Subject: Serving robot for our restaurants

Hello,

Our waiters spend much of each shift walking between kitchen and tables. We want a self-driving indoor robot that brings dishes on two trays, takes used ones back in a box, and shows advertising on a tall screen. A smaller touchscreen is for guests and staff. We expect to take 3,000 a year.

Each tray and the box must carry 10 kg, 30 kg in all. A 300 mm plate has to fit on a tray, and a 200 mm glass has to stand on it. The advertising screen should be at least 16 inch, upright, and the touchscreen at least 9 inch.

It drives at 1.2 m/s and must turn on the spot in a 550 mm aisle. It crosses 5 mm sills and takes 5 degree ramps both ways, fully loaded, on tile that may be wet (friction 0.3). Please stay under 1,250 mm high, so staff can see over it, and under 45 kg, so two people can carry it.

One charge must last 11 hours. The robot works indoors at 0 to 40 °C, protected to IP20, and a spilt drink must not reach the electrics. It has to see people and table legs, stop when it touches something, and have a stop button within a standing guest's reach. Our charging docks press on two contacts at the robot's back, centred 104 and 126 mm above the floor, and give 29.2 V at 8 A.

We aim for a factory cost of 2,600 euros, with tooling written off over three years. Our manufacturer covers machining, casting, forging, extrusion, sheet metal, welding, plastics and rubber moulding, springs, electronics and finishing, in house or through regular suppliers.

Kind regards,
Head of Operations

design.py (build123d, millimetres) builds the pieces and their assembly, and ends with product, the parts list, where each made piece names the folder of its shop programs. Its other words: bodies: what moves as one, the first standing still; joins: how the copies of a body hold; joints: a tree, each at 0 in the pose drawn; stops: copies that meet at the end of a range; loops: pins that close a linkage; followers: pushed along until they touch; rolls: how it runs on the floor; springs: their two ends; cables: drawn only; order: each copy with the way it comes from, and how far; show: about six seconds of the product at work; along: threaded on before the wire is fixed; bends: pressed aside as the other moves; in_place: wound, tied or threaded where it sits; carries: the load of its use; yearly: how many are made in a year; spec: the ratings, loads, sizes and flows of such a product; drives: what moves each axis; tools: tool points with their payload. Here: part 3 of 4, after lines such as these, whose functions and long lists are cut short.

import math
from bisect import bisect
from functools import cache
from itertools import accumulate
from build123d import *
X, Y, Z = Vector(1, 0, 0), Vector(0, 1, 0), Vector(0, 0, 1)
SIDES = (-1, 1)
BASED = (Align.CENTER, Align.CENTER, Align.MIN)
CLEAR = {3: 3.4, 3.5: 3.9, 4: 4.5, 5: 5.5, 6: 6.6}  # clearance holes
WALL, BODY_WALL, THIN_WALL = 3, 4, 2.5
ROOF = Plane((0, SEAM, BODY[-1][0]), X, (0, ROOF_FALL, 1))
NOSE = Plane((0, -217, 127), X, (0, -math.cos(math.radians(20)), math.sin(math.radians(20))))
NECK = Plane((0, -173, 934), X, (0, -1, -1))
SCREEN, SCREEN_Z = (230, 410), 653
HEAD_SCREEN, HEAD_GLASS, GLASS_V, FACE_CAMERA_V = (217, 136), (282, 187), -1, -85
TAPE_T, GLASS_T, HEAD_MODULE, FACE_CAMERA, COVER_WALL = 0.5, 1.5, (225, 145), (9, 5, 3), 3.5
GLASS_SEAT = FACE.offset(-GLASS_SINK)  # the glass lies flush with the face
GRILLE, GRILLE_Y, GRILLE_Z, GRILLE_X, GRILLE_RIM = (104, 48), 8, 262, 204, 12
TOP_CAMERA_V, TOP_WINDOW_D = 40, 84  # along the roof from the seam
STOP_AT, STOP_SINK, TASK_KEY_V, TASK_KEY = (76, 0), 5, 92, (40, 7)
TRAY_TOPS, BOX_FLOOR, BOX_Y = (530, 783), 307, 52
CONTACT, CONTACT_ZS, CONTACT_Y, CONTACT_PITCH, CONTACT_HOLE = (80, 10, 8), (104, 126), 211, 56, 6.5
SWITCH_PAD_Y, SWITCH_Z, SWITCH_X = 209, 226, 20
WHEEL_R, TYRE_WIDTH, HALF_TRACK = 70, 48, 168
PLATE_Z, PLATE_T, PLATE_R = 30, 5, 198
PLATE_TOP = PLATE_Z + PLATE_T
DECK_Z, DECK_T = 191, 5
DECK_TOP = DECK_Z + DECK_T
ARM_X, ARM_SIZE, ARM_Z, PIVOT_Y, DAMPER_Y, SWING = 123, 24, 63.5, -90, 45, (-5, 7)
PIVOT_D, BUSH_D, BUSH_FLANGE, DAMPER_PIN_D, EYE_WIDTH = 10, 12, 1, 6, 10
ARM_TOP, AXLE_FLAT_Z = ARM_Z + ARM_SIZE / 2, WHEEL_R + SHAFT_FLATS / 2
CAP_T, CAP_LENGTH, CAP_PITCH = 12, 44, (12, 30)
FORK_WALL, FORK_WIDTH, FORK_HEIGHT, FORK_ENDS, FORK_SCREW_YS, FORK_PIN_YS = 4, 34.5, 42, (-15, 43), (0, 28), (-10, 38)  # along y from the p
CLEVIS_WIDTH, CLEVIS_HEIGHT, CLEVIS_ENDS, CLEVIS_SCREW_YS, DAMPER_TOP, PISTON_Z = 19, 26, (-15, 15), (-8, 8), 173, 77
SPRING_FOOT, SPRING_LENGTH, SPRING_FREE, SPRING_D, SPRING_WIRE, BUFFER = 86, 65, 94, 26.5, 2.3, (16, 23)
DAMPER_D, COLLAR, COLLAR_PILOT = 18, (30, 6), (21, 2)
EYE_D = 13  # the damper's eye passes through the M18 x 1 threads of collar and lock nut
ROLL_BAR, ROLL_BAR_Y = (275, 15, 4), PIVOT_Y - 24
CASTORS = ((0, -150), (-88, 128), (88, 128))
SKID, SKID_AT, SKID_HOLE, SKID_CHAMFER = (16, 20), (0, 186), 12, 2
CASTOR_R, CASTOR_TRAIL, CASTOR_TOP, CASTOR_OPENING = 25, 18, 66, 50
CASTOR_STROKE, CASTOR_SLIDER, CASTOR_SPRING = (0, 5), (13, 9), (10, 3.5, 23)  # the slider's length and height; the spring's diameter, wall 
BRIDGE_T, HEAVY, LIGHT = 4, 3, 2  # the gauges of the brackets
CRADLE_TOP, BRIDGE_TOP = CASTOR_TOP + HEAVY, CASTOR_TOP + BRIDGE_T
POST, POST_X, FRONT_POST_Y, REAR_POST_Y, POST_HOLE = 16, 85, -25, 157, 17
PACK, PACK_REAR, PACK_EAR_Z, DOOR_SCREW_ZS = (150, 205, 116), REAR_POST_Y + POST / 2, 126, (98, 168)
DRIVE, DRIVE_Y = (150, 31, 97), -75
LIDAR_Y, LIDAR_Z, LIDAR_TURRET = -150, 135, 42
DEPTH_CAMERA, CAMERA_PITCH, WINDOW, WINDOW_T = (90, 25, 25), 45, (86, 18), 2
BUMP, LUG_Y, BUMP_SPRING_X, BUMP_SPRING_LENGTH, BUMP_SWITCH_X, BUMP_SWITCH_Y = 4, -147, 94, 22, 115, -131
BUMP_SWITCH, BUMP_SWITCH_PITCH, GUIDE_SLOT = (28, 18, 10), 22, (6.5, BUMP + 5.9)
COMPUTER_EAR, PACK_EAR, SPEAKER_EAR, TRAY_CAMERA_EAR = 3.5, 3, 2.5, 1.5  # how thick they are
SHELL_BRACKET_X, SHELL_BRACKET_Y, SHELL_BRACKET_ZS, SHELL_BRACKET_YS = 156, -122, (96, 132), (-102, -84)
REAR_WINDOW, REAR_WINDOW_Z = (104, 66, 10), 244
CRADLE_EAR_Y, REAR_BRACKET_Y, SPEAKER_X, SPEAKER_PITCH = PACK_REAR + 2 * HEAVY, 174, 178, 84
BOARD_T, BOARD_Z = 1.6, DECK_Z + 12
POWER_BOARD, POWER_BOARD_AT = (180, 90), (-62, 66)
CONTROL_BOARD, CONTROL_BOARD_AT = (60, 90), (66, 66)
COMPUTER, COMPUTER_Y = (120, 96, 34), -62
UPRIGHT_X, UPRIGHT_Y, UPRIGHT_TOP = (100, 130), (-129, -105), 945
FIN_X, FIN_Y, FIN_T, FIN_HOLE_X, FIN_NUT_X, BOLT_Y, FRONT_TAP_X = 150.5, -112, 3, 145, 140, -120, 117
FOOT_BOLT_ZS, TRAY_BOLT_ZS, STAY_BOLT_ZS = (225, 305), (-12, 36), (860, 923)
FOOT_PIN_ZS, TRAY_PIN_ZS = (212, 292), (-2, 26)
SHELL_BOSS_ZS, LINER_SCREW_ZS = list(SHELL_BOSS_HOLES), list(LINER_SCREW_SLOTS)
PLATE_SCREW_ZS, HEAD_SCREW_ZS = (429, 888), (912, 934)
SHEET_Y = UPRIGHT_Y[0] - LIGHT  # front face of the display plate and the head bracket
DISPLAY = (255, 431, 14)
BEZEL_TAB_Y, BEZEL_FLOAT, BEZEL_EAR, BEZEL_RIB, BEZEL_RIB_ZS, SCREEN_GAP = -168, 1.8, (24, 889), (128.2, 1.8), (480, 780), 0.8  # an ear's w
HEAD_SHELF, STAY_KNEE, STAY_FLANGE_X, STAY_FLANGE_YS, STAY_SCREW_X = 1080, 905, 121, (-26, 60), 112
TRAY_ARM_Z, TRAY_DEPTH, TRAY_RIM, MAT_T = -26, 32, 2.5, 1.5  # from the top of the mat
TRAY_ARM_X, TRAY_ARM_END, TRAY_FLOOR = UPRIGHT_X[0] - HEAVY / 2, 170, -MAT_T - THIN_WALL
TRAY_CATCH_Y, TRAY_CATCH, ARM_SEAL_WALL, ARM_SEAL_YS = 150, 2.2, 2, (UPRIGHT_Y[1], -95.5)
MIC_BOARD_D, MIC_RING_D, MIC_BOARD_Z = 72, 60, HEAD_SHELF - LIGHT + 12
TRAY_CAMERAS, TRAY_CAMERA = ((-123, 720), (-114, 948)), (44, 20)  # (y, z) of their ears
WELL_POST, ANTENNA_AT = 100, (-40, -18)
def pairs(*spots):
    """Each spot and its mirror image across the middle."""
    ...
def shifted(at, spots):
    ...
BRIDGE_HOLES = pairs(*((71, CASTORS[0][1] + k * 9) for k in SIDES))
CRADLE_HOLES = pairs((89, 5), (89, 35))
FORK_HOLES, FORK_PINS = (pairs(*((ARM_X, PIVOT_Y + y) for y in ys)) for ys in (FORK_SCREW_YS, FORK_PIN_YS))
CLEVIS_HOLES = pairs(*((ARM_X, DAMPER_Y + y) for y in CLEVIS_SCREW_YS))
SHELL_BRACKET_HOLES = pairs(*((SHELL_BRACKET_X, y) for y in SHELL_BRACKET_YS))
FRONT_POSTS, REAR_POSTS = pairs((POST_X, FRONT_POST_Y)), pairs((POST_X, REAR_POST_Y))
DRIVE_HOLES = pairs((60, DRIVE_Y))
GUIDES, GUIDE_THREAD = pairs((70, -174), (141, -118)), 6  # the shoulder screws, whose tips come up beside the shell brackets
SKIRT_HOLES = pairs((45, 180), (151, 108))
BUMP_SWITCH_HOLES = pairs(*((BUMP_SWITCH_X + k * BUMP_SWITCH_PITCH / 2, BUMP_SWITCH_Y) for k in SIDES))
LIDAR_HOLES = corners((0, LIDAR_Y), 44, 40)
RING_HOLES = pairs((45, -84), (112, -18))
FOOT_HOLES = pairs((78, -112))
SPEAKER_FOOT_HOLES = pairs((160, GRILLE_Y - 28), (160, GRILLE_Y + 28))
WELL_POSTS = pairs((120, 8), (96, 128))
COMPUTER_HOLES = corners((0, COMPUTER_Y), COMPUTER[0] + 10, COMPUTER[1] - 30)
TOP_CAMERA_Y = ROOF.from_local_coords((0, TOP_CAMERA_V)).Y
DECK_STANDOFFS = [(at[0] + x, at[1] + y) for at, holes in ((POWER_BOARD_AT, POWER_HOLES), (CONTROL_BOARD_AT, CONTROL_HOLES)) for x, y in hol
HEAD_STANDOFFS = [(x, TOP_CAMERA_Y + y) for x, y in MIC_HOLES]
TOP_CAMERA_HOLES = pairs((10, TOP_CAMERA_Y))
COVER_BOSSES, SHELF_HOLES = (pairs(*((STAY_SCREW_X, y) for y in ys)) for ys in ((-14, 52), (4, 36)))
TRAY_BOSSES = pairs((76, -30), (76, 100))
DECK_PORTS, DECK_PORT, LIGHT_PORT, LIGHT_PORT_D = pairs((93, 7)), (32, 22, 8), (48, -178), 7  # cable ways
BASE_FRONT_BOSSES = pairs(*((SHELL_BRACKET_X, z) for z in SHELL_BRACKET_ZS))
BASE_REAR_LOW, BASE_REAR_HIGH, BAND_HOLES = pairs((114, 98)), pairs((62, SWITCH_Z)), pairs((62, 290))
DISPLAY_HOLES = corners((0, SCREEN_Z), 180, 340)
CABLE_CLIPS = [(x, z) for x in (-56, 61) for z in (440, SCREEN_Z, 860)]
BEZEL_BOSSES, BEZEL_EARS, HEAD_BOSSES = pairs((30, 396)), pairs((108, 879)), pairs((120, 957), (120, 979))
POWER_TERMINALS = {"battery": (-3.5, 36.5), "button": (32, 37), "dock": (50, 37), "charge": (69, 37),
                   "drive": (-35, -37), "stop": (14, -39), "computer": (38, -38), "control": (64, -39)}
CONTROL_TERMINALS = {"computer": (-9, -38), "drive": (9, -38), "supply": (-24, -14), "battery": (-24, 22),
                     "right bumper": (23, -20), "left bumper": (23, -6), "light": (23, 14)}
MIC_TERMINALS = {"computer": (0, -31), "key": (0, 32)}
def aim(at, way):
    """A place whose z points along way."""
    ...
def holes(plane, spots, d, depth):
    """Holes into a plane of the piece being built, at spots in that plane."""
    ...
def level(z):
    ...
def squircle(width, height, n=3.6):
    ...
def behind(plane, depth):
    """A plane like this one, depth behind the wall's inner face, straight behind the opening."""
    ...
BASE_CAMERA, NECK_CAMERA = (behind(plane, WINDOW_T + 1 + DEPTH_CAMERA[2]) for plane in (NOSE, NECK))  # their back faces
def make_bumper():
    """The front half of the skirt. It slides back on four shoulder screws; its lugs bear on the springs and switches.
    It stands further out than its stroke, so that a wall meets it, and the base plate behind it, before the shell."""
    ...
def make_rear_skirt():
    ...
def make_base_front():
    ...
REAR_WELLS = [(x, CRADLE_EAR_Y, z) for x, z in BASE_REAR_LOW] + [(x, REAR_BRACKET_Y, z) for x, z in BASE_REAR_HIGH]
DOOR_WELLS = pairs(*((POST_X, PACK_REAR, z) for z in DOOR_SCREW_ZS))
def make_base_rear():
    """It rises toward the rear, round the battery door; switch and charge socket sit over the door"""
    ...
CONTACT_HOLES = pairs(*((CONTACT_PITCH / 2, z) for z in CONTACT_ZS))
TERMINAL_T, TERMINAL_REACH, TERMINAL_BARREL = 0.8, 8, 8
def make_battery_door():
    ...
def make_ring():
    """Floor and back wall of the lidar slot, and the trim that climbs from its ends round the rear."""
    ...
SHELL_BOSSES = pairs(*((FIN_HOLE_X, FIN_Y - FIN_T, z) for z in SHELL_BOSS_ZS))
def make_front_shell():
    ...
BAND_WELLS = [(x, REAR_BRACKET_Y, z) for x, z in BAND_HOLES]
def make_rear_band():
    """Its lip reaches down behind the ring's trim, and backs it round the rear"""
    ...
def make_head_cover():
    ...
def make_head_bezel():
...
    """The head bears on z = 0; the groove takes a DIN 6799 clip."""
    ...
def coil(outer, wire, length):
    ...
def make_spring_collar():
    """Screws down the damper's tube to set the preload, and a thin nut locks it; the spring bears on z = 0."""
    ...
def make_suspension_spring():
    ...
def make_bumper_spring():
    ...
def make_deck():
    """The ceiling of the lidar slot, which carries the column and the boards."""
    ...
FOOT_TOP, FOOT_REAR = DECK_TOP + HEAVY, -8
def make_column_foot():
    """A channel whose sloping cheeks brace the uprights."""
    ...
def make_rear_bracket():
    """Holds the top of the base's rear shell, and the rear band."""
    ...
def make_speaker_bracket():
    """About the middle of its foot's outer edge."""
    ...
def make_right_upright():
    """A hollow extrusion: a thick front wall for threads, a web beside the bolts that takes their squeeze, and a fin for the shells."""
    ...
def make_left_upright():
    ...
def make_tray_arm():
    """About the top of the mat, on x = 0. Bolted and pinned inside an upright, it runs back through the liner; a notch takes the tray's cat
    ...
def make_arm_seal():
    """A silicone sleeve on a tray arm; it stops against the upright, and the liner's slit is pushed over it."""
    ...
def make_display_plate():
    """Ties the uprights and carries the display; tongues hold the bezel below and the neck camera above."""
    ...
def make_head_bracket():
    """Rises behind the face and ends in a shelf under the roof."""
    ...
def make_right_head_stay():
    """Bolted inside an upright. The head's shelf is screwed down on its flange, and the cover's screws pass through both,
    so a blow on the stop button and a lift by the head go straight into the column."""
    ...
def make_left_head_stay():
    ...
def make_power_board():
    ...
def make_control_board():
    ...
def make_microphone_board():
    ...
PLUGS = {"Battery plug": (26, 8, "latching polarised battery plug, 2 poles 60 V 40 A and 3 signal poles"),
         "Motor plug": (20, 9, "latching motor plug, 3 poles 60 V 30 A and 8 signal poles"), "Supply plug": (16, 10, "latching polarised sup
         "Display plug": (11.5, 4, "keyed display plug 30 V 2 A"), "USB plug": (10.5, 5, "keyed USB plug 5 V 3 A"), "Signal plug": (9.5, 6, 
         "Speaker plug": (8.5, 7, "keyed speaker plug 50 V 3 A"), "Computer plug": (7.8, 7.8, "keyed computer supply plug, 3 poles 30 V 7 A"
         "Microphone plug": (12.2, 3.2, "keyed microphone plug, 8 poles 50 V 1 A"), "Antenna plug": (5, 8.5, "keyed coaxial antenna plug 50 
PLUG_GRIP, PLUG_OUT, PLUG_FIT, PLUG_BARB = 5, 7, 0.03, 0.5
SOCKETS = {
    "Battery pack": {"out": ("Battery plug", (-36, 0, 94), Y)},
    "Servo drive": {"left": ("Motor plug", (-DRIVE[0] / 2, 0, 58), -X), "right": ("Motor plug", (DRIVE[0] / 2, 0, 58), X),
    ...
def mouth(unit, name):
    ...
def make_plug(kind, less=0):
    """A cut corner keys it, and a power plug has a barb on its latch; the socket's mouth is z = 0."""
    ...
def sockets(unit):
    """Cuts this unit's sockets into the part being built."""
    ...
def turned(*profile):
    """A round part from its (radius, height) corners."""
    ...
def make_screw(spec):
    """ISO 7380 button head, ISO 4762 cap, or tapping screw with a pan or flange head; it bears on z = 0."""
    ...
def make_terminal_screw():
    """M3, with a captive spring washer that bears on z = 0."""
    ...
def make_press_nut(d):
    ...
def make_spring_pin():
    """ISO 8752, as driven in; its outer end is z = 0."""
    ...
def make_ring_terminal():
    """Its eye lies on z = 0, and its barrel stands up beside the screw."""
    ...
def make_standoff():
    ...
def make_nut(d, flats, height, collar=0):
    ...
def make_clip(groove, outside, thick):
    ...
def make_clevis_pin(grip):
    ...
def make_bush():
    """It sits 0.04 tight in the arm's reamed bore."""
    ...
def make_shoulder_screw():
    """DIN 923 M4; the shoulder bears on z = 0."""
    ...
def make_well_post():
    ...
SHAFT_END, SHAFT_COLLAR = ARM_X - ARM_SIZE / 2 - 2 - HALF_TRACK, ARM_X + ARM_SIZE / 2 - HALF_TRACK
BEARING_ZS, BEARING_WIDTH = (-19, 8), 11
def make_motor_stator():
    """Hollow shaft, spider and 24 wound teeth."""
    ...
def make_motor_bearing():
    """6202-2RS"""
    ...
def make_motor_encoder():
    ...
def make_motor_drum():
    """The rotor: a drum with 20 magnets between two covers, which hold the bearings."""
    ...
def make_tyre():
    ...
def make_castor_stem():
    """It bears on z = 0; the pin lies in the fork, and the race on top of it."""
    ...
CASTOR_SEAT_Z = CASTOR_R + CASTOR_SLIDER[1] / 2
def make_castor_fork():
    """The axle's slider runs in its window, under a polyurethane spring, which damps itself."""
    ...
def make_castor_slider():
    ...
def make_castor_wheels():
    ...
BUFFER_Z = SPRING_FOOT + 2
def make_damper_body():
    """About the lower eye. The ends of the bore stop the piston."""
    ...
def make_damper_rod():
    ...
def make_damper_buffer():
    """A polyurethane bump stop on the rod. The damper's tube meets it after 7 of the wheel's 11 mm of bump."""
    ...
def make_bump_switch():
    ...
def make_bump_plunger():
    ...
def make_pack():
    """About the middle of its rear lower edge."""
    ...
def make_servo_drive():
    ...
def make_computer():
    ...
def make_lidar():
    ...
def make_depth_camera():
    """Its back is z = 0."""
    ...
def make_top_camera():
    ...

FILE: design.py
def make_tray_camera():
    """Its ears bear on z = 0."""
    with BuildPart() as camera:
        with BuildSketch():
            RectangleRounded(*TRAY_CAMERA, 5)
        extrude(amount=11)
        with Locations((0, 0, -TRAY_CAMERA_EAR)):
            Box(TRAY_CAMERA[0] + 17, 12, TRAY_CAMERA_EAR, align=BASED)
        with Locations((0, 0, 8)):
            Sphere(6)
        holes(Plane.XY, [(x, 0) for x, y, z in TRAY_CAMERA_HOLES[:2]], 2.4, TRAY_CAMERA_EAR)
    return camera.part

def make_face_camera():
    """It sticks behind the glass's tape, with its lens in the tape's hole."""
    with BuildPart() as camera:
        Box(*FACE_CAMERA, align=(Align.CENTER, Align.CENTER, Align.MAX))
        Cylinder(TAPE_HOLE / 2 - 0.1, TAPE_T - 0.1, align=BASED)
    return camera.part


def make_advertising_display():
    """Its back is z = 0."""
    with BuildPart() as display:
        Box(*DISPLAY, align=BASED)
        holes(Plane.XY.rotated((180, 0, 0)), [(x, z - SCREEN_Z) for x, z in DISPLAY_HOLES], 3, 6)
        sockets("Advertising display")
    return display.part


def make_head_display():
    with BuildPart() as display:
        Box(*HEAD_SCREEN, 1, align=(Align.CENTER, Align.CENTER, Align.MAX))
        with Locations((0, 0, -1)):
            Box(*HEAD_MODULE, 3, align=(Align.CENTER, Align.CENTER, Align.MAX))
            Box(170, 60, 7, align=(Align.CENTER, Align.CENTER, Align.MAX))
        sockets("Head display")
    return display.part


def make_head_glass():
    with BuildPart() as glass:
        extrude(Pos(0, GLASS_V) * squircle(*HEAD_GLASS), GLASS_T, dir=Z)
    return glass.part


def make_speaker():
    """Its face is z = 0."""
    with BuildPart() as speaker:
        Box(72, 38, 24, align=(Align.CENTER, Align.CENTER, Align.MAX))
        Box(SPEAKER_PITCH + 10, 14, SPEAKER_EAR, align=(Align.CENTER, Align.CENTER, Align.MAX))
        with BuildSketch():
            SlotOverall(60, 28)
        extrude(amount=-5, taper=45, mode=Mode.SUBTRACT)
        holes(Plane.XY, pairs((SPEAKER_PITCH / 2, 0)), CLEAR[3.5], SPEAKER_EAR)
        sockets("Speaker")
    return speaker.part


def make_stop_button():
    """For a 16 mm panel hole; the panel's face is z = 0."""
    return turned((0, -20), (7, -20), (7, -12), (8, -12), (8, 0), (11, 0), (11, 2), (8, 2), (8, 4.5), (15, 4.5), (15, 9), (12, 10.5), (0, 11))


def make_power_button():
    return turned((0, -26), (7, -26), (7, -12), (8, -12), (8, 0), (9.5, 0), (9, 1.8), (6.5, 1.8), (6.5, 1.2), (0, 1.2))


def make_charge_socket():
    return turned((0, -16), (6, -16), (6, -11), (8, -11), (8, 0), (9.5, 0), (9.5, 2), (7.5, 2), (7.5, 5), (6, 5), (6, -4), (0, -4))


def make_task_key():
    with BuildPart() as key:
        with BuildSketch():
            SlotOverall(*TASK_KEY)
        extrude(amount=1)
        with BuildSketch():
            SlotOverall(TASK_KEY[0] - 3.4, TASK_KEY[1] - 2.9)
        extrude(amount=-6)
    return key.part


def make_antenna():
    with BuildPart() as antenna:
        Box(40, 12, 1, align=BASED)
    return antenna.part


def make_grommet(opening, panel):
    """Its groove stands on z = 0."""
    with BuildPart() as grommet:
        for z, height, lip in ((-1.5, 1.5, 1.5), (0, panel, 0), (panel, 1.5, 2.5)):
            with BuildSketch(level(z)):
                RectangleRounded(opening[0] + 2 * lip, opening[1] + 2 * lip, opening[2] + lip)
                RectangleRounded(opening[0] - 4, opening[1] - 4, opening[2] - 2, mode=Mode.SUBTRACT)
            extrude(amount=height)
    return grommet.part


def make_cable_bush():
    return turned((1.5, 0.5 - DECK_T), (LIGHT_PORT_D / 2, 0.5 - DECK_T), (LIGHT_PORT_D / 2, 0), (5, 0), (5, 1.5), (1.5, 1.5))


def make_cable_clip():
    """Its sticky back is y = 0."""
    with BuildPart() as clip:
        Box(54, 11.5, 12, align=(Align.CENTER, Align.MIN, Align.CENTER))
        with Locations((0, 7)):
            Box(50, 6.6, 12, mode=Mode.SUBTRACT)
    return clip.part


def make_light_strip():
    with BuildPart() as light:
        Box(110, 8, 2, align=BASED)
    return light.part


# ---------------------------------------------------------------- where the fasteners sit
def flat(spots, z, way):
    return [((x, y, z), way) for x, y in spots]


def upright(spots, y, way):
    return [((x, y, z), way) for x, z in spots]


def on(plane, spots, depth, way):
    return [(tuple(plane.from_local_coords((x, y, -depth))), plane.z_dir * way) for x, y in spots]


def across(x, spots, outward=1):
    """On both sides of the robot, pointing out or in."""
    return [((side * x, y, z), X * side * outward) for side in SIDES for y, z in spots]


CAMERA_HOLES = pairs((CAMERA_PITCH / 2, 0))
TRAY_ARMS = [(side, top) for top in TRAY_TOPS for side in SIDES]
FOOT_BOLTS, FOOT_PINS, STAY_BOLTS = ([(BOLT_Y, z) for z in zs] for zs in (FOOT_BOLT_ZS, FOOT_PIN_ZS, STAY_BOLT_ZS))


def in_tray_arms(name, zs):
    """A set for each tray arm, on its inner face."""
    return {f"{name} {k}": [((side * (UPRIGHT_X[0] - HEAVY), BOLT_Y, top + z), -X * side) for z in zs] for k, (side, top) in enumerate(TRAY_ARMS, 1)}


SPEAKER_HOLES = [(GRILLE_Y + k * SPEAKER_PITCH / 2, GRILLE_Z) for k in SIDES]
# For each kind, its sets: where each one bears, and the way that its head points. Screws that clamp plastic get no thread lock, which would crack it.
FASTENERS = {
    "Screw M3x6": {
        "base camera": on(BASE_CAMERA, CAMERA_HOLES, LIGHT, -1), "neck camera": on(NECK_CAMERA, CAMERA_HOLES, LIGHT, -1),
        "lidar": flat(LIDAR_HOLES, LIDAR_Z - LIGHT, -Z), "boards": flat(DECK_STANDOFFS, BOARD_Z + BOARD_T, Z),
        "display": upright(DISPLAY_HOLES, UPRIGHT_Y[0], Y),
        "top camera": flat(TOP_CAMERA_HOLES, HEAD_SHELF - LIGHT, -Z), "microphones": flat(HEAD_STANDOFFS, MIC_BOARD_Z + BOARD_T, Z)},
    "Screw M3x8": {"contacts": upright(CONTACT_HOLES, CONTACT_Y - WALL, -Y), "computer": flat(COMPUTER_HOLES, FOOT_TOP + COMPUTER_EAR, Z)},
    "Screw M3x14": {"bump switches": flat(BUMP_SWITCH_HOLES, PLATE_TOP + BUMP_SWITCH[2], Z)},
    "Screw M4x8": {
        "skirt": flat(SKIRT_HOLES, PLATE_Z - WALL, -Z), "base rear": [(tuple(Vector(at) + Y * WALL), Y) for at in REAR_WELLS],
        "band": [(tuple(Vector(at) + Y * WALL), Y) for at in BAND_WELLS], "liner": [(tuple(Vector(at) + Y * WALL), Y) for at in LINER_WELLS],
        "pack": upright(pairs((POST_X, PACK_EAR_Z)), PACK_REAR + PACK_EAR, Y), "door": [(tuple(Vector(at) + Y * WALL), Y) for at in DOOR_WELLS]},
    "Screw M4x10": {"bezel ears": upright(BEZEL_EARS, SHEET_Y - BEZEL_WALL, -Y)},
    "Screw M4x8, thread lock": {
        "speaker brackets": flat(SPEAKER_FOOT_HOLES, DECK_TOP + LIGHT, Z), "shelf": flat(SHELF_HOLES, HEAD_SHELF, Z),
        **{name: upright(pairs(*((FRONT_TAP_X, z) for z in zs)), SHEET_Y, -Y)
           for name, zs in (("display plate", PLATE_SCREW_ZS), ("head bracket", HEAD_SCREW_ZS))}},
    "Screw M4x10, thread lock": {"drive": flat(DRIVE_HOLES, PLATE_Z, -Z), "clevises": flat(CLEVIS_HOLES, DECK_Z - FORK_WALL, -Z),
                                 "shell brackets": flat(SHELL_BRACKET_HOLES, PLATE_Z, -Z)},
    "Screw M5x8, thread lock": {"cradle": flat(CRADLE_HOLES, PLATE_TOP + HEAVY, Z)},
    "Screw M5x10, thread lock": {"forks": flat(FORK_HOLES, PLATE_TOP + FORK_WALL, Z), "foot": flat(FOOT_HOLES, DECK_Z, -Z)},
    "Screw M5x12, thread lock": {
        "bridge": flat(BRIDGE_HOLES, PLATE_TOP + BRIDGE_T + LIGHT, Z),
        **{f"{hand} nose": flat(shifted((side * ARM_X, 0), NOSE_HOLES), ARM_Z + ROLL_BAR[2] / 2, Z) for hand, side in zip(("left", "right"), SIDES)}},
    "Screw M5x16, thread lock": {"tail": flat([SKID_AT], PLATE_TOP + HEAVY, Z)},
    "Screw M5x25, thread lock": {name: flat(shifted((side * ARM_X, 0), CAP_HOLES), AXLE_FLAT_Z + CAP_T, Z)
                                 for name, side in (("left cap", -1), ("right cap", 1))},
    "Screw M5x35, thread lock": {
        "uprights": across(UPRIGHT_X[1], FOOT_BOLTS), "tray arms": across(UPRIGHT_X[1], [(BOLT_Y, top + z) for top in TRAY_TOPS for z in TRAY_BOLT_ZS]),
        "stays": across(UPRIGHT_X[1], STAY_BOLTS)},
    "Screw M6x16, thread lock": {"front posts": flat(FRONT_POSTS, PLATE_Z, -Z), "rear posts": flat(REAR_POSTS, CASTOR_TOP, -Z)},
    "Screw M6x20, thread lock": {"deck": flat(FRONT_POSTS, FOOT_TOP, Z) + flat(REAR_POSTS, DECK_TOP + LIGHT, Z)},
    "Tapping screw 3.5x13": {
        "base front": upright(BASE_FRONT_BOSSES, SHELL_BRACKET_Y + BRIDGE_T, Y), "ring": flat(RING_HOLES, DECK_TOP, Z),
        "speakers": across(SPEAKER_X - LIGHT - SPEAKER_EAR, SPEAKER_HOLES, -1), "display bezel": upright(BEZEL_BOSSES, BEZEL_TAB_Y + LIGHT, Y),
        "head bezel": upright(HEAD_BOSSES, UPRIGHT_Y[0], Y), "head cover": flat(COVER_BOSSES, HEAD_SHELF - LIGHT - HEAVY, -Z),
        **{name: flat(TRAY_BOSSES, top + TRAY_ARM_Z - THIN_WALL, -Z) for name, top in zip(("lower tray", "upper tray"), TRAY_TOPS)}},
    "Tapping screw 2.2x6.5": {"tray cameras": [(tuple(Vector(at) - Y * TRAY_CAMERA_EAR), -Y) for at in TRAY_CAMERA_HOLES]},
    "Flange screw": {"front shell": [(tuple(Vector(at) + Y * FIN_T), Y) for at in SHELL_BOSSES]},
    "Sealing screw": {"box well": flat(WELL_POSTS, DECK_TOP + WELL_POST + WALL, Z)},
    "Terminal screw": {"terminals": upright([(0, z) for z in CONTACT_ZS], CONTACT_Y - TERMINAL_T, -Y)},
    "Shoulder screw": {"guides": flat(GUIDES, PLATE_Z, -Z)},
    "Spring pin": {
        **{f"{hand} fork pins": flat(FORK_PINS[k::2], PLATE_TOP + FORK_WALL, Z) for k, hand in enumerate(("left", "right"))},
        "left foot pins": across(UPRIGHT_X[0] - HEAVY, FOOT_PINS, -1)[:2], "right foot pins": across(UPRIGHT_X[0] - HEAVY, FOOT_PINS, -1)[2:],
        **in_tray_arms("arm pins", TRAY_PIN_ZS)},
    "Press nut M4": {
        **{name: upright([(side * FIN_NUT_X, z) for z in LINER_SCREW_ZS], FIN_Y - FIN_T, -Y) for name, side in (("left fin", -1), ("right fin", 1))},
        **{f"{hand} flange nuts": flat(SHELF_HOLES[k::2], HEAD_SHELF - LIGHT - HEAVY, -Z) for k, hand in enumerate(("left", "right"))},
        "cradle nuts": upright(BASE_REAR_LOW, CRADLE_EAR_Y - HEAVY, -Y), "rear bracket nuts": upright(BASE_REAR_HIGH + BAND_HOLES, REAR_BRACKET_Y - LIGHT, -Y)},
    "Press nut M5": {
        "foot nuts": flat(FOOT_HOLES, FOOT_TOP, Z) + across(UPRIGHT_X[0] - HEAVY, FOOT_BOLTS, -1),
        **in_tray_arms("arm nuts", TRAY_BOLT_ZS),
        "left stay nuts": across(UPRIGHT_X[0] - HEAVY, STAY_BOLTS, -1)[:2], "right stay nuts": across(UPRIGHT_X[0] - HEAVY, STAY_BOLTS, -1)[2:]},
    "Standoff": {"deck standoffs": flat(DECK_STANDOFFS, DECK_Z, Z), "head standoffs": flat(HEAD_STANDOFFS, HEAD_SHELF - LIGHT, Z)},
    "Castor nut": {"front castor": flat(CASTORS[:1], BRIDGE_TOP, Z), "rear castors": flat(CASTORS[1:], CRADLE_TOP, Z)},
    "Panel nut": {"stop nut": on(ROOF, [STOP_AT], STOP_SINK + BODY_WALL, -1), "rear nuts": upright(pairs((SWITCH_X, SWITCH_Z)), SWITCH_PAD_Y - WALL, -Y)},
}
# Cap screws, at 4 N m, clamp the axles on their flats; all other machine screws have button heads.
SCREWS = {kind: ("ISO4762 " if "M5x25" in kind else "ISO7380 " if kind.startswith("Screw") else "TAPPING ") + kind.split(",")[0].split()[-1]
          for kind in FASTENERS if "x" in kind}


def places(kind):
    return [aim(at, way) for group in FASTENERS[kind].values() for at, way in group]


def members(group):
    """The copies of one set of fasteners, each with the way that it comes from."""
    for kind, groups in FASTENERS.items():
        sets = [name for name, spots in groups.items() for _ in spots]
        if group in groups:
            return [(f"{kind}-{sets.index(group) + k + 1}", way) for k, (at, way) in enumerate(groups[group])]


# ---------------------------------------------------------------- where the units with sockets sit
UNITS = {
    "Battery pack-1": Location((0, PACK_REAR, CRADLE_TOP)), "Servo drive-1": Location((0, DRIVE_Y, PLATE_TOP)),
    "Computer-1": Location((0, COMPUTER_Y, FOOT_TOP)),
    "Lidar-1": Location((0, LIDAR_Y, LIDAR_Z)), "Depth camera-1": BASE_CAMERA.location,
    "Depth camera-2": NECK_CAMERA.location, "Top camera-1": Location((0, TOP_CAMERA_Y, HEAD_SHELF)),
    **{f"Speaker-{k}": Plane((side * (SPEAKER_X - LIGHT), GRILLE_Y, GRILLE_Z), Y, X * side).location for k, side in enumerate(SIDES, 1)},
    "Advertising display-1": Plane((0, SHEET_Y, SCREEN_Z), X, -Y).location, "Head display-1": GLASS_SEAT.offset(TAPE_T).location}
# For each kind of plug, its copies: the unit that holds it, its socket and its place.
PLUGGED = {plug: [(copy, name, Plane(place * mouth(copy[:-2], name))) for copy, place in UNITS.items()
                  for name, (kind, *_) in SOCKETS[copy[:-2]].items() if kind == plug] for plug in PLUGS}


if __name__ == "__main__":
    HERE = Location()
    WHEELS = [Location((side * HALF_TRACK, 0, WHEEL_R), (0, 90 * side, 0)) for side in SIDES]
    DAMPERS = [Location((side * ARM_X, DAMPER_Y, ARM_Z)) for side in SIDES]
    SWITCHES = [Location((side * BUMP_SWITCH_X, BUMP_SWITCH_Y, PLATE_TOP)) for side in SIDES]
    CLEVIS_GRIP, EYE_GRIP = CLEVIS_WIDTH + 0.3, ARM_SIZE + 0.3
    outward = lambda side, x, y, z: aim((side * x, y, z), X * side)
    screw = {kind: make_screw(standard) for kind, standard in SCREWS.items()}
    (front_post, rear_post, fork, clevis, arm, cap, pin, spring, bumper_spring, grille, speaker_bracket, tray_arm, tray, tray_cover, mat, window, contact) = (
        make_front_post(), make_rear_post(), make_pivot_fork(), make_damper_clevis(), make_swing_arm(),
        make_axle_cap(), make_pivot_pin(), make_suspension_spring(), make_bumper_spring(),
        make_grille(), make_speaker_bracket(), make_tray_arm(), make_tray(), make_tray_cover(), make_tray_mat(), make_sensor_window(), make_dock_contact())
    (stator, bearing, encoder, drum, tyre, stem, castor_fork, castor_wheels, damper, rod, bush,
     switch, plunger, depth_camera, tray_camera, speaker, well_post) = (
        make_motor_stator(), make_motor_bearing(), make_motor_encoder(), make_motor_drum(), make_tyre(),
        make_castor_stem(), make_castor_fork(), make_castor_wheels(), make_damper_body(),
        make_damper_rod(), make_bush(), make_bump_switch(), make_bump_plunger(), make_depth_camera(), make_tray_camera(), make_speaker(), make_well_post())
    shoulder_screw, standoff, nut4, nut5 = make_shoulder_screw(), make_standoff(), make_press_nut(4), make_press_nut(5)
    castor_nut, panel_nut = make_nut(10, 16, 8.4, 3), make_nut(16, 19, 3)
    collar, buffer, shell_bracket, arm_seal = make_spring_collar(), make_damper_buffer(), make_shell_bracket(), make_arm_seal()
    slider, castor_spring = make_castor_slider(), coil(*CASTOR_SPRING)
    spring_pin, ring_terminal, terminal_screw = make_spring_pin(), make_ring_terminal(), make_terminal_screw()
    plug_shape = {kind: make_plug(kind) for kind in PLUGS}
    grommet, cable_clip, lock_nut = make_grommet(DECK_PORT, DECK_T), make_cable_clip(), make_nut(DAMPER_D, 24, 4)
    pivot_clip, pin_clip, top_pin, eye_pin = make_clip(8, 16, 1), make_clip(5, 11, 0.7), make_clevis_pin(CLEVIS_GRIP), make_clevis_pin(EYE_GRIP)
    assembly = Compound(children=[
        HERE * make_base_plate(),  # Base plate-1
        HERE * make_castor_bridge(),  # Castor bridge-1
        HERE * make_cradle(),  # Battery cradle-1
        Location((*SKID_AT, PLATE_Z)) * make_skid(),  # Anti-tip skid-1
        HERE * make_sensor_bracket(),  # Sensor bracket-1
        *[Location((x, y, PLATE_TOP)) * front_post for x, y in FRONT_POSTS],  # Front post
        *[Location((x, y, CRADLE_TOP)) * rear_post for x, y in REAR_POSTS],  # Rear post
        HERE * make_deck(),  # Deck-1
        *[Location((x, y, DECK_Z)) * grommet for x, y in DECK_PORTS],  # Grommet
        Location((*LIGHT_PORT, DECK_TOP)) * make_cable_bush(),  # Cable bush-1
        Location((*CASTORS[0], CASTOR_TOP)) * stem,  # Castor stem-1
        Location((*CASTORS[0], CASTOR_TOP)) * castor_fork,  # Castor fork-1
        Location((0, CASTORS[0][1] + CASTOR_TRAIL, CASTOR_R)) * slider,  # Castor slider-1
        Location((0, CASTORS[0][1] + CASTOR_TRAIL, CASTOR_SEAT_Z)) * castor_spring,  # Castor spring-1
        aim((0, CASTORS[0][1] + CASTOR_TRAIL, CASTOR_R), X) * castor_wheels,  # Castor wheels-1
        *[Location((x, y, CASTOR_TOP)) * stem for x, y in CASTORS[1:]],  # Rear castor stem
        *[Location((x, y, CASTOR_TOP)) * castor_fork for x, y in CASTORS[1:]],  # Rear castor fork
        *[Location((x, y + CASTOR_TRAIL, CASTOR_R)) * slider for x, y in CASTORS[1:]],  # Rear castor slider
        *[Location((x, y + CASTOR_TRAIL, CASTOR_SEAT_Z)) * castor_spring for x, y in CASTORS[1:]],  # Rear castor spring
        *[aim((x, y + CASTOR_TRAIL, CASTOR_R), X) * castor_wheels for x, y in CASTORS[1:]],  # Rear castor wheels
        *[Location((side * ARM_X, PIVOT_Y, PLATE_TOP)) * fork for side in SIDES],  # Pivot fork
        *[Location((side * ARM_X, 0, ARM_Z)) * arm for side in SIDES],  # Swing arm
        *[aim((side * ARM_X + k * ARM_SIZE / 2, PIVOT_Y, ARM_Z), X * k) * bush for side in SIDES for k in SIDES],  # Pivot bush
        *[outward(side, ARM_X + FORK_WIDTH / 2, PIVOT_Y, ARM_Z) * pin for side in SIDES],  # Pivot pin
        *[outward(side, ARM_X + FORK_WIDTH / 2 - PIN_GRIP - 1.025, PIVOT_Y, ARM_Z) * pivot_clip for side in SIDES],  # Pivot clip
        *[Location((side * ARM_X, 0, AXLE_FLAT_Z)) * cap for side in SIDES],  # Axle cap
        Location((0, ROLL_BAR_Y, ARM_Z - ROLL_BAR[2] / 2)) * make_anti_roll_bar(),  # Anti-roll bar-1
        *[place * stator for place in WHEELS],  # Motor stator
        *[place * Pos(0, 0, z) * bearing for place in WHEELS for z in BEARING_ZS],  # Motor bearing
        *[place * encoder for place in WHEELS],  # Motor encoder
        *[place * drum for place in WHEELS],  # Motor rotor
        *[place * tyre for place in WHEELS],  # Tyre
        *[Location((side * ARM_X, DAMPER_Y, DECK_Z), (180, 0, 0)) * clevis for side in SIDES],  # Damper clevis
        *[place * damper for place in DAMPERS],  # Damper body
        *[place * rod for place in DAMPERS],  # Damper rod
        *[Location((side * ARM_X, DAMPER_Y, BUFFER_Z)) * buffer for side in SIDES],  # Damper buffer
        *[Location((side * ARM_X, DAMPER_Y, SPRING_FOOT)) * spring for side in SIDES],  # Suspension spring
        *[Location((side * ARM_X, DAMPER_Y, SPRING_FOOT + SPRING_LENGTH)) * collar for side in SIDES],  # Spring collar
        *[Location((side * ARM_X, DAMPER_Y, SPRING_FOOT + SPRING_LENGTH + COLLAR[1])) * lock_nut for side in SIDES],  # Collar lock nut
        *[outward(side, ARM_X + CLEVIS_WIDTH / 2, DAMPER_Y, DAMPER_TOP) * top_pin for side in SIDES],  # Upper damper pin
        *[aim((side * (ARM_X - ARM_SIZE / 2), DAMPER_Y, ARM_Z), -X * side) * eye_pin for side in SIDES],  # Lower damper pin
        *[outward(side, x, DAMPER_Y, z) * pin_clip for x, z in ((ARM_X + CLEVIS_WIDTH / 2 - CLEVIS_GRIP - 0.725, DAMPER_TOP), (ARM_X - ARM_SIZE / 2 + EYE_GRIP + 0.025, ARM_Z)) for side in SIDES],  # Damper clip
        HERE * make_bumper(),  # Bumper-1
        *[aim((side * BUMP_SPRING_X, LUG_Y, PLATE_Z + PLATE_T / 2), Y) * bumper_spring for side in SIDES],  # Bumper spring
        *[place * switch for place in SWITCHES],  # Bump switch
        *[place * aim((0, 0, BUMP_SWITCH[2] / 2), -Y) * plunger for place in SWITCHES],  # Bump switch plunger
        HERE * make_rear_skirt(),  # Rear skirt-1
        UNITS["Servo drive-1"] * make_servo_drive(),  # Servo drive-1
        UNITS["Battery pack-1"] * make_pack(),  # Battery pack-1
        UNITS["Lidar-1"] * make_lidar(),  # Lidar-1
        *[UNITS[f"Depth camera-{k}"] * depth_camera for k in (1, 2)],  # Depth camera
        *[behind(plane, WINDOW_T).location * window for plane in (NOSE, NECK)],  # Sensor window
        HERE * make_base_front(),  # Base front shell-1
        *[Location((side * SHELL_BRACKET_X, 0, 0)) * shell_bracket for side in SIDES],  # Shell bracket
        HERE * make_base_rear(),  # Base rear shell-1
        HERE * make_battery_door(),  # Battery door-1
        *[Location((0, CONTACT_Y, z), (-90, 0, 0)) * contact for z in CONTACT_ZS],  # Dock contact
        *[Plane((0, CONTACT_Y, z), X, -Y).location * ring_terminal for z in CONTACT_ZS],  # Ring terminal
        aim((-SWITCH_X, SWITCH_PAD_Y, SWITCH_Z), Y) * make_power_button(),  # Power button-1
        aim((SWITCH_X, SWITCH_PAD_Y, SWITCH_Z), Y) * make_charge_socket(),  # Charge socket-1
        HERE * make_ring(),  # Ring-1
        Location((0, LIGHT_PORT[1], DECK_Z - 2)) * make_light_strip(),  # Light strip-1
        HERE * make_column_foot(),  # Column foot-1
        HERE * make_rear_bracket(),  # Rear bracket-1
        Plane((0, REAR_BRACKET_Y, REAR_WINDOW_Z), X, -Y).location * make_grommet(REAR_WINDOW, LIGHT),  # Edge guard-1
        Location((*POWER_BOARD_AT, BOARD_Z)) * make_power_board(),  # Power board-1
        Location((*CONTROL_BOARD_AT, BOARD_Z)) * make_control_board(),  # Control board-1
        UNITS["Computer-1"] * make_computer(),  # Computer-1
        *[Location((side * SPEAKER_X, GRILLE_Y, DECK_TOP), (0, 0, 90 - 90 * side)) * speaker_bracket for side in SIDES],  # Speaker bracket
        *[UNITS[f"Speaker-{k}"] * speaker for k in (1, 2)],  # Speaker
        *[Plane((side * SPEAKER_X, GRILLE_Y, GRILLE_Z), Y, X * side).location * grille for side in SIDES],  # Speaker grille
        *[Location((x, y, DECK_TOP)) * well_post for x, y in WELL_POSTS],  # Well post
        HERE * make_left_upright(),  # Left upright-1
        HERE * make_right_upright(),  # Right upright-1
        *[Location((side * TRAY_ARM_X - HEAVY / 2, 0, top)) * tray_arm for side, top in TRAY_ARMS],  # Tray arm
        *[Plane((side * TRAY_ARM_X, ARM_SEAL_YS[0], top + (TRAY_ARM_Z + TRAY_FLOOR) / 2), X, Y).location * arm_seal for side, top in TRAY_ARMS],  # Arm seal

        HERE * make_display_plate(),  # Display plate-1
        *[Location((x, UPRIGHT_Y[0], z)) * cable_clip for x, z in CABLE_CLIPS],  # Cable clip
        UNITS["Advertising display-1"] * make_advertising_display(),  # Advertising display-1
        HERE * make_left_head_stay(),  # Left head stay-1
        HERE * make_right_head_stay(),  # Right head stay-1
        HERE * make_head_bracket(),  # Head bracket-1
        UNITS["Top camera-1"] * make_top_camera(),  # Top camera-1
        Location((0, TOP_CAMERA_Y, MIC_BOARD_Z + BOARD_T), (0, 180, 0)) * make_microphone_board(),  # Microphone board-1
        GASKET_PLACE * make_microphone_gasket(),  # Microphone gasket-1
        HERE * make_rear_band(),  # Rear band-1
        HERE * make_front_shell(),  # Front shell-1
        HERE * make_display_bezel(),  # Display bezel-1
        HERE * make_display_cover(),  # Display cover-1
        HERE * make_head_bezel(),  # Head bezel-1
        GLASS_SEAT.location * make_glass_tape(),  # Glass tape-1
        UNITS["Head display-1"] * make_head_display(),  # Head display-1
        UNITS["Head display-1"] * make_head_glass(),  # Head glass-1
        GLASS_SEAT.location * Pos(0, FACE_CAMERA_V) * make_face_camera(),  # Face camera-1
        HERE * make_head_cover(),  # Head cover-1
        ROOF.location * Pos(0, TOP_CAMERA_V) * make_top_window(),  # Top window-1
        ROOF.location * Pos(*STOP_AT, -STOP_SINK) * make_stop_button(),  # Emergency stop button-1
        ROOF.location * Pos(0, TASK_KEY_V) * make_task_key(),  # Task key-1
        ROOF.location * Pos(*ANTENNA_AT, -BODY_WALL - 1) * make_antenna(),  # Antenna-1
        HERE * make_box_well(),  # Box well-1
        HERE * make_well_seal(),  # Well seal-1
        HERE * make_liner(),  # Liner-1
        *[Plane((0, y, z), X, Y).location * tray_camera for y, z in TRAY_CAMERAS],  # Tray camera
        *[Location((0, 0, z)) * tray for z in TRAY_TOPS],  # Tray
        *[Location((0, 0, z)) * tray_cover for z in TRAY_TOPS],  # Tray cover
        *[Location((0, 0, z - MAT_T)) * mat for z in TRAY_TOPS],  # Tray mat
        HERE * make_box(),  # Collecting box-1
        *[place * screw["Screw M3x6"] for place in places("Screw M3x6")],  # Screw M3x6
        *[place * screw["Screw M3x8"] for place in places("Screw M3x8")],  # Screw M3x8
        *[place * screw["Screw M3x14"] for place in places("Screw M3x14")],  # Screw M3x14
        *[place * screw["Screw M4x8"] for place in places("Screw M4x8")],  # Screw M4x8
        *[place * screw["Screw M4x10"] for place in places("Screw M4x10")],  # Screw M4x10
        *[place * screw["Screw M4x8, thread lock"] for place in places("Screw M4x8, thread lock")],  # Screw M4x8, thread lock
        *[place * screw["Screw M4x10, thread lock"] for place in places("Screw M4x10, thread lock")],  # Screw M4x10, thread lock
        *[place * screw["Screw M5x8, thread lock"] for place in places("Screw M5x8, thread lock")],  # Screw M5x8, thread lock
        *[place * screw["Screw M5x10, thread lock"] for place in places("Screw M5x10, thread lock")],  # Screw M5x10, thread lock
        *[place * screw["Screw M5x12, thread lock"] for place in places("Screw M5x12, thread lock")],  # Screw M5x12, thread lock
        *[place * screw["Screw M5x16, thread lock"] for place in places("Screw M5x16, thread lock")],  # Screw M5x16, thread lock
        *[place * screw["Screw M5x25, thread lock"] for place in places("Screw M5x25, thread lock")],  # Screw M5x25, thread lock
        *[place * screw["Screw M5x35, thread lock"] for place in places("Screw M5x35, thread lock")],  # Screw M5x35, thread lock
        *[place * screw["Screw M6x16, thread lock"] for place in places("Screw M6x16, thread lock")],  # Screw M6x16, thread lock
        *[place * screw["Screw M6x20, thread lock"] for place in places("Screw M6x20, thread lock")],  # Screw M6x20, thread lock
        *[place * screw["Tapping screw 3.5x13"] for place in places("Tapping screw 3.5x13")],  # Tapping screw 3.5x13
        *[place * screw["Tapping screw 2.2x6.5"] for place in places("Tapping screw 2.2x6.5")],  # Tapping screw 2.2x6.5
        *[place * make_screw("FLANGE 3.5x13") for place in places("Flange screw")],  # Flange screw
        *[place * screw["Screw M4x8"] for place in places("Sealing screw")],  # Sealing screw
        *[place * terminal_screw for place in places("Terminal screw")],  # Terminal screw
        *[place * shoulder_screw for place in places("Shoulder screw")],  # Shoulder screw
        *[place * spring_pin for place in places("Spring pin")],  # Spring pin
        *[place * nut4 for place in places("Press nut M4")],  # Press nut M4
        *[place * nut5 for place in places("Press nut M5")],  # Press nut M5
        *[place * standoff for place in places("Standoff")],  # Standoff
        *[place * castor_nut for place in places("Castor nut")],  # Castor nut
        *[place * panel_nut for place in places("Panel nut")],  # Panel nut
        *[place.location * plug_shape["Battery plug"] for unit, name, place in PLUGGED["Battery plug"]],  # Battery plug
        *[place.location * plug_shape["Motor plug"] for unit, name, place in PLUGGED["Motor plug"]],  # Motor plug
        *[place.location * plug_shape["Supply plug"] for unit, name, place in PLUGGED["Supply plug"]],  # Supply plug
        *[place.location * plug_shape["Display plug"] for unit, name, place in PLUGGED["Display plug"]],  # Display plug
        *[place.location * plug_shape["USB plug"] for unit, name, place in PLUGGED["USB plug"]],  # USB plug
        *[place.location * plug_shape["Signal plug"] for unit, name, place in PLUGGED["Signal plug"]],  # Signal plug
        *[place.location * plug_shape["Speaker plug"] for unit, name, place in PLUGGED["Speaker plug"]],  # Speaker plug
        *[place.location * plug_shape["Computer plug"] for unit, name, place in PLUGGED["Computer plug"]],  # Computer plug
        *[place.location * plug_shape["Antenna plug"] for unit, name, place in PLUGGED["Antenna plug"]],  # Antenna plug
        *[place.location * plug_shape["Microphone plug"] for unit, name, place in PLUGGED["Microphone plug"]],  # Microphone plug
    ])


# ---------------------------------------------------------------- the product
def made(name, material, finish):
    return {name: {"folder": name.lower().replace(" ", "_").replace("-", "_"), "material": material, "finish": finish}}


def bought(name, what, finish, material, grams, *threads):
    return {name: {"bought": what, "finish": finish, "material": material, "grams": grams, **({"threads": list(threads)} if threads else {})}}


def thread(d, at, start, end, male=False, pitch=None):
    return {"male": male, "d": d, "pitch": pitch or {3: 0.5, 4: 0.7, 10: 1.5, 16: 1, 18: 1}[d], "from": [*at, start], "to": [*at, end]}


def put(copies, way=Z, travel=60, **more):
    return {"put": [copies] if isinstance(copies, str) else list(copies), "from": list(way), "travel": travel, **more}


def along(copies, *moves):
    return {"put": [copies] if isinstance(copies, str) else list(copies), "path": [list(move) for move in moves]}


def fasten(*groups, travel=45, against=1):
    """One step for each way that these fasteners come from."""
    steps = {}
    for group in groups:
        for copy, way in members(group):
            steps.setdefault(tuple(round(v, 4) + 0 for v in way * against), []).append(copy)
    return [put(copies, way, travel) for way, copies in steps.items()]


def aside(name, first, *steps):
    return {"group": name, "steps": [{"put": [first] if isinstance(first, str) else first}, *steps]}


def pressed(group, *hosts):
    return [[copy, host, "press"] for copy, way in members(group) for host in hosts]


def plug_in(*units):
    """One step for each way that these units' plugs come from."""
    steps = {}
    for kind, plugs in PLUGGED.items():
        for k, (unit, name, place) in enumerate(plugs, 1):
            if unit in units:
                steps.setdefault(tuple(round(v, 4) + 0 for v in place.z_dir), []).append(f"{kind}-{k}")
    return [put(copies, way, 12) for way, copies in steps.items()]


def both(name):
    return [f"{name}-1", f"{name}-2"]


WHITE, YELLOW, GREY, BLACK, DARK = "#f4f4f2 plastic", "#ffc20e plastic", "#8d8f94 plastic", "#08080a plastic", "#37383b plastic"
COATED, ANODISED, ZINC = "black paint", "aluminium", "zinc steel"
MOTOR = "5.5 inch brushless hub servo motor 24 V 150 W 4 N m, with Hall sensors and 1024-line encoder"
CASTOR, REAR_CASTOR = (f"sprung 50 mm twin-wheel swivel castor with M10 stem, 50 kg, 5 mm travel, polyurethane spring {rate} N/mm with {preload} N preload"
                       for rate, preload in ((60, 180), (30, 110)))
DAMPER = f"oil damper 110 mm, 28 mm stroke, with eyes {EYE_D} x {EYE_WIDTH}, threaded tube, lower spring seat and polyurethane buffer 85 N/mm"
SWITCH = "plunger limit switch 24 V 1 A, 4 mm overtravel"
TOUCHSCREEN = "10.1 inch 1280 x 800 touchscreen 12 V 4 W with cover glass"
PLUNGER_Z = PLATE_TOP + BUMP_SWITCH[2] / 2
HANDS = (("left", 1, -1), ("right", 2, 1))
CASTOR_NAMES, CASTOR_PARTS = ("front", "left rear", "right rear"), ("stem", "fork", "slider", "spring", "wheels")
CASTOR_COPIES = dict(zip(CASTOR_NAMES, ("Castor {}-1", "Rear castor {}-1", "Rear castor {}-2")))
motor = lambda k: [f"Motor stator-{k}", f"Motor bearing-{2 * k - 1}", f"Motor bearing-{2 * k}", f"Motor encoder-{k}", f"Motor rotor-{k}", f"Tyre-{k}"]
FRONT_CASTOR = [f"Castor {part}-1" for part in CASTOR_PARTS]
rear_castor = lambda k: [f"Rear castor {part}-{k}" for part in CASTOR_PARTS]
strut = lambda k: [f"Damper {part}-{k}" for part in ("body", "rod", "buffer")]

TRUNK_Y, TRUNK_FOOT, TRUNK_TOP = -122, 312, 978  # the trunk climbs between display plate and liner


def cable(d, *corners, finish="black rubber", start="frame"):
    """A cable along straight runs, whose corners are rounded to six diameters where there is room."""
    points = [Vector(p) for p in corners]
    ways = [(b - a).normalized() for a, b in zip(points, points[1:])]
    bends = [0, *(6 * d * math.tan(math.radians(a.get_angle(b)) / 2) for a, b in zip(ways, ways[1:])), 0]
    room = [min(1, (q - p).length / (a + b or 1)) for p, q, a, b in zip(points, points[1:], bends, bends[1:])]
    reach = [bend * min(a, b) for bend, a, b in zip(bends, [1, *room], [*room, 1])]
    through = []
    for p, q, a, b, way in zip(points, points[1:], reach, reach[1:], ways):
        first, last = p + way * a, q - way * b
        through += [(first, way), (last, way)] if (last - first).length > d else [(p if not a else q if not b else (first + last) / 2, way)]
    return {"d": d, "finish": finish, "through": [["frame" if k else start, list(at), list(way)] for k, (at, way) in enumerate(through)]}


def plug(unit, name="out", lead=20):
    """The back of a plug, and the first corner of its cable."""
    place = next(place for plugs in PLUGGED.values() for *socket, place in plugs if socket == [unit, name])
    return [place.origin + place.z_dir * out for out in (PLUG_OUT, PLUG_OUT + lead)]


def terminal(at, terminals, name, top, height=7):
    """The mouth of a board's connector, and the corner over it."""
    return [(at[0] + terminals[name][0], at[1] + terminals[name][1], z) for z in (BOARD_Z + BOARD_T + height, top)]


def power(name, top, height=7):
    return terminal(POWER_BOARD_AT, POWER_TERMINALS, name, top, height)


def control(name, top):
    return terminal(CONTROL_BOARD_AT, CONTROL_TERMINALS, name, top)


def computer(name, lead=20):
    return plug("Computer-1", name, lead)[::-1]


def trunk(x, name, top=TRUNK_TOP):
    """Down the column to the computer."""
    return [(x, TRUNK_Y, top), (x, TRUNK_Y, TRUNK_FOOT), *computer(name, 14)]


def microphone(name, out):
    x, y = MIC_TERMINALS[name]
    return x, TOP_CAMERA_Y + y + math.copysign(out, y), MIC_BOARD_Z - 1.5


RED, PORT_Y, SWITCH_TOP = "red rubber", DECK_PORTS[0][1], PLATE_TOP + BUMP_SWITCH[2]
PACK_PLUG_X, KEY_LOOP_Z = SOCKETS["Battery pack"]["out"][1][0], HEAD_SHELF + 4
STOP_FOOT = ROOF.from_local_coords((*STOP_AT, -STOP_SINK - 20))
# Rails, all from the power board:
#   25.6 V, 14 A rated and 30 A for a second: pack, with a 40 A fuse of its own > 30 A fuse > two relays in series > servo drive > each motor's phases,
#     Hall sensors and encoder (one cable a motor). The first relay charges the drive through 10 ohm, and the second then bridges the resistor.
#     The control board reads the drive's voltage after each, so it finds a welded contact. A diode across both lets braking current back into the pack.
#   25.6 V, 2.5 A: pack > 5 A fuse > power switch > both converters.
#   29.2 V, 8 A: charge socket or dock contacts > ideal diodes, which keep the contacts dead > main fuse > pack.
#     The control board reads both inlets, and the pack's gauge and thermistor by CAN. A charger in the socket holds the relays open.
#   12 V, 3.6 A: computer, and through it both displays and the speakers' amplifier; the relays' coils.
#   5 V, 2.3 A: control board and light strip; through the computer's ports the lidar, both depth cameras, top, tray and face cameras, microphone board and task key.
# One contact of the stop button is wired to the drive's quick-stop input, and the drive brakes from 1.2 m/s in 1.2 s. The other drops both relays
# about 2 s later, with no software between. Stopped, flat or switched off, the motors run free, and a push of 7 to 13 N rolls the robot away.
# On the boards, each lead has a socket of a family or size that no other has.
# The control board reads both bump switches and has the drive brake when one opens. It switches the light strip, and talks to the drive by CAN
# and to the computer by a serial line.
CABLES = [
    *(cable(4, *(at + X * pole for at in plug("Battery pack-1", lead=24)), (PACK_PLUG_X + pole, 196, 256), (PACK_PLUG_X + pole, 156, 256),
            *(Vector(at) + X * pin for at in power("battery", 256, 16)[::-1]), finish=finish) for pole, pin, finish in ((-6, -5, RED), (0, 5, "black rubber"))),
    cable(3, *(at + X * 5 for at in plug("Battery pack-1", lead=24)), (PACK_PLUG_X + 5, 196, 264), (PACK_PLUG_X + 5, 156, 264), *control("battery", 264)[::-1]),
    *(cable(4, *(at + Y * 2.2 * k for at in plug("Servo drive-1", "supply", 24 - 2.2 * k)), (-105 + 2.2 * k, -45, 148),
            (-101 + 2.2 * k, PORT_Y, 148), (-101 + 2.2 * k, PORT_Y, 252 - 2.2 * k),
            *(Vector(at) + X * 3.6 * k for at in power("drive", 252 - 2.2 * k, 16)[::-1]), finish=finish) for k, finish in zip(SIDES, (RED, "black rubber"))),
    *(cable(6, (side * (HALF_TRACK + SHAFT_END), 0, WHEEL_R), (side * 86, 0, WHEEL_R), (side * 88, 0, 118), (side * 110, -42, 118),
            *plug("Servo drive-1", hand, 28)[::-1], start=f"{hand} arm") for hand, k, side in HANDS),
    *(cable(3, (TERMINAL_REACH, CONTACT_Y - TERMINAL_BARREL + 4, z), (TERMINAL_REACH, 190, z),
            (x + 34, 190, z - 22), (x + 34, 190, 150), (x, 197, 180), (x, 197, top),
            *power("dock", top)[::-1], finish=finish)  # slack lets the door come off
      for z, x, top, finish in zip(CONTACT_ZS, (41, 36), (252, 246), ("black rubber", RED))),
    cable(4, (SWITCH_X, SWITCH_PAD_Y - 16, SWITCH_Z), (SWITCH_X, 165, SWITCH_Z), (12, 140, 238), *power("charge", 238)[::-1]),
    cable(4, (-SWITCH_X, SWITCH_PAD_Y - 26, SWITCH_Z), (-SWITCH_X, 165, SWITCH_Z), (-26, 140, 238), *power("button", 238)[::-1]),
    cable(4, *power("computer", 262), *computer("supply", 22), finish=RED),
    cable(3, *power("control", 234), *control("supply", 234)[::-1]),
    cable(3, *control("computer", 256), *computer("control", 16)),
    cable(3, *plug("Servo drive-1", "bus", 16), (98, -45, 134), (97, PORT_Y + 6, 134), (97, PORT_Y + 6, 236), *control("drive", 236)[::-1]),
    cable(4, *plug("Lidar-1", lead=16), (98, -80, 154), (98, PORT_Y - 4, 154), (90, PORT_Y - 4, 268), *computer("lidar", 28)),
    cable(4, *plug("Depth camera-1", lead=14), (68, -184, 142), (72, -110, 144), (104, -80, 145),
          (104, PORT_Y, 145), (98, PORT_Y - 2, 260), *computer("base camera")),
    cable(2.5, (BUMP_SWITCH_X, BUMP_SWITCH_Y, SWITCH_TOP), (BUMP_SWITCH_X, BUMP_SWITCH_Y, 136),
          (108, PORT_Y + 2, 136), (103, PORT_Y + 5, 232), *control("right bumper", 232)[::-1]),
    cable(2.5, (-BUMP_SWITCH_X, BUMP_SWITCH_Y, SWITCH_TOP), (-BUMP_SWITCH_X, BUMP_SWITCH_Y, 138),
          (-112, -20, 138), (-86, PORT_Y + 2, 150), (-86, PORT_Y + 2, 228),
          (20, 10, 228), (50, 16, 242), *control("left bumper", 242)[::-1]),
    cable(2.5, (*LIGHT_PORT, DECK_Z), (*LIGHT_PORT, 240), (82, -130, 240), (82, -10, 248), *control("light", 248)[::-1]),
    *(cable(3, *plug(f"Speaker-{k}", lead=12), (side * 100, -8, 276), *computer(f"{hand} speaker", 36)) for hand, k, side in HANDS),
    cable(5, *plug("Advertising display-1", lead=100), *computer("advertising")),
    cable(5, *plug("Head display-1", lead=18), *trunk(-70, "touch", 982)),
    cable(3, *plug("Top camera-1", lead=26), (-28, -36, 1052), *trunk(-58, "top camera")),
    cable(3, microphone("computer", 3), microphone("computer", 22), (-20, -44, 1052), *trunk(-50, "microphones")),
    cable(1.5, ROOF.from_local_coords((*ANTENNA_AT, -BODY_WALL - 1)), ROOF.from_local_coords((*ANTENNA_AT, -38)), *trunk(-42, "antenna", 972)),
    cable(3, (0, TRAY_CAMERAS[0][0] + 2, TRAY_CAMERAS[0][1] - TRAY_CAMERA[1] / 2), *trunk(0, "lower tray", 680)[1:]),
    cable(3, (0, TRAY_CAMERAS[1][0] + 2, TRAY_CAMERAS[1][1] - TRAY_CAMERA[1] / 2), (0, TRAY_CAMERAS[1][0] + 1, 930), *trunk(42, "upper tray", 885)),
    cable(4, *plug("Depth camera-2", lead=16), *trunk(66, "neck camera", 922)),
    cable(4, STOP_FOOT, STOP_FOOT - ROOF.z_dir * 15, (78, -34, 1052), (80, TRUNK_Y, TRUNK_TOP), (80, TRUNK_Y, 286), *power("stop", 286)[::-1], finish=RED),
    # This lead's loop lets it be plugged in while the head cover is held clear.
    cable(1.5, ROOF.from_local_coords((0, TASK_KEY_V, -6)), *((x, y, KEY_LOOP_Z) for x, y in ((0, 106), (-68, 106), (-68, 56), (-48, 56), (-44, 99))),
          microphone("key", 12), microphone("key", 3)),
    cable(2, *(GLASS_SEAT.from_local_coords((0, FACE_CAMERA_V, -FACE_CAMERA[2] - depth)) for depth in (0, 6)), (24, -144, 972), *trunk(54, "face camera", 970)),
]

product = {
    "name": "Restaurant delivery and advertising robot",
    "yearly": 3000,
    "pieces": {
        **made("Bumper", "ABS", GREY), **made("Rear skirt", "ABS", GREY), **made("Base front shell", "ABS", GREY), **made("Base rear shell", "ABS", GREY),
        **made("Battery door", "ABS", GREY), **made("Ring", "ABS", YELLOW), **made("Front shell", "PC-ABS", WHITE), **made("Rear band", "PC-ABS", WHITE),
        **made("Head cover", "PC-ABS", WHITE), **made("Head bezel", "PC-ABS", BLACK),
        **made("Display bezel", "ABS", BLACK), **made("Display cover", "acrylic", "clear"),
        **made("Liner", "ABS", YELLOW), **made("Box well", "ABS", YELLOW), **made("Collecting box", "PP", DARK), **made("Speaker grille", "ABS", WHITE),
        **made("Tray", "PC-ABS", GREY), **made("Tray cover", "PC-ABS", WHITE), **made("Tray mat", "silicone", "#85868a rubber"),
        **made("Sensor window", "acrylic", BLACK), **made("Top window", "acrylic", BLACK),
        **made("Glass tape", "foam", BLACK), **made("Dock contact", "brass C360", "chrome"),
        **made("Base plate", "mild steel S235", COATED), **made("Castor bridge", "structural steel S355", COATED),
        **made("Battery cradle", "structural steel S355", COATED),
        **made("Sensor bracket", "steel DC01", COATED), **made("Deck", "aluminium 5052-H32", ANODISED), **made("Column foot", "mild steel S235", ZINC),
        **made("Rear bracket", "steel DC01", ZINC), **made("Speaker bracket", "steel DC01", ZINC), **made("Tray arm", "structural steel S355", ZINC),
        **made("Shell bracket", "structural steel S355", COATED), **made("Arm seal", "silicone", "#85868a rubber"),
        **made("Display plate", "aluminium 5052-H32", ANODISED), **made("Head bracket", "aluminium 5052-H32", ANODISED),
        **made("Left head stay", "aluminium 5052-H32", ANODISED), **made("Right head stay", "aluminium 5052-H32", ANODISED),
        **made("Anti-tip skid", "aluminium 6061-T6", ANODISED), **made("Microphone gasket", "silicone", "black rubber"),
        **made("Left upright", "aluminium 6063-T6", ANODISED), **made("Right upright", "aluminium 6063-T6", ANODISED),
        **made("Front post", "aluminium 6061-T6", ANODISED), **made("Rear post", "aluminium 6061-T6", ANODISED),
        **made("Pivot fork", "aluminium 6061-T6", ANODISED),
        **made("Damper clevis", "aluminium 6061-T6", ANODISED), **made("Swing arm", "aluminium 6061-T6", ANODISED),
        **made("Axle cap", "aluminium 6061-T6", ANODISED), **made("Anti-roll bar", "spring steel", "blackened steel"),
        **made("Spring collar", "aluminium 6061-T6", ANODISED), **made("Pivot pin", "stainless steel 303", "stainless steel"),
        **made("Suspension spring", "spring steel", "blackened steel"), **made("Bumper spring", "stainless steel 304", "stainless steel"),
        **made("Power board", "FR4", "green plastic"), **made("Control board", "FR4", "green plastic"), **made("Microphone board", "FR4", "green plastic"),
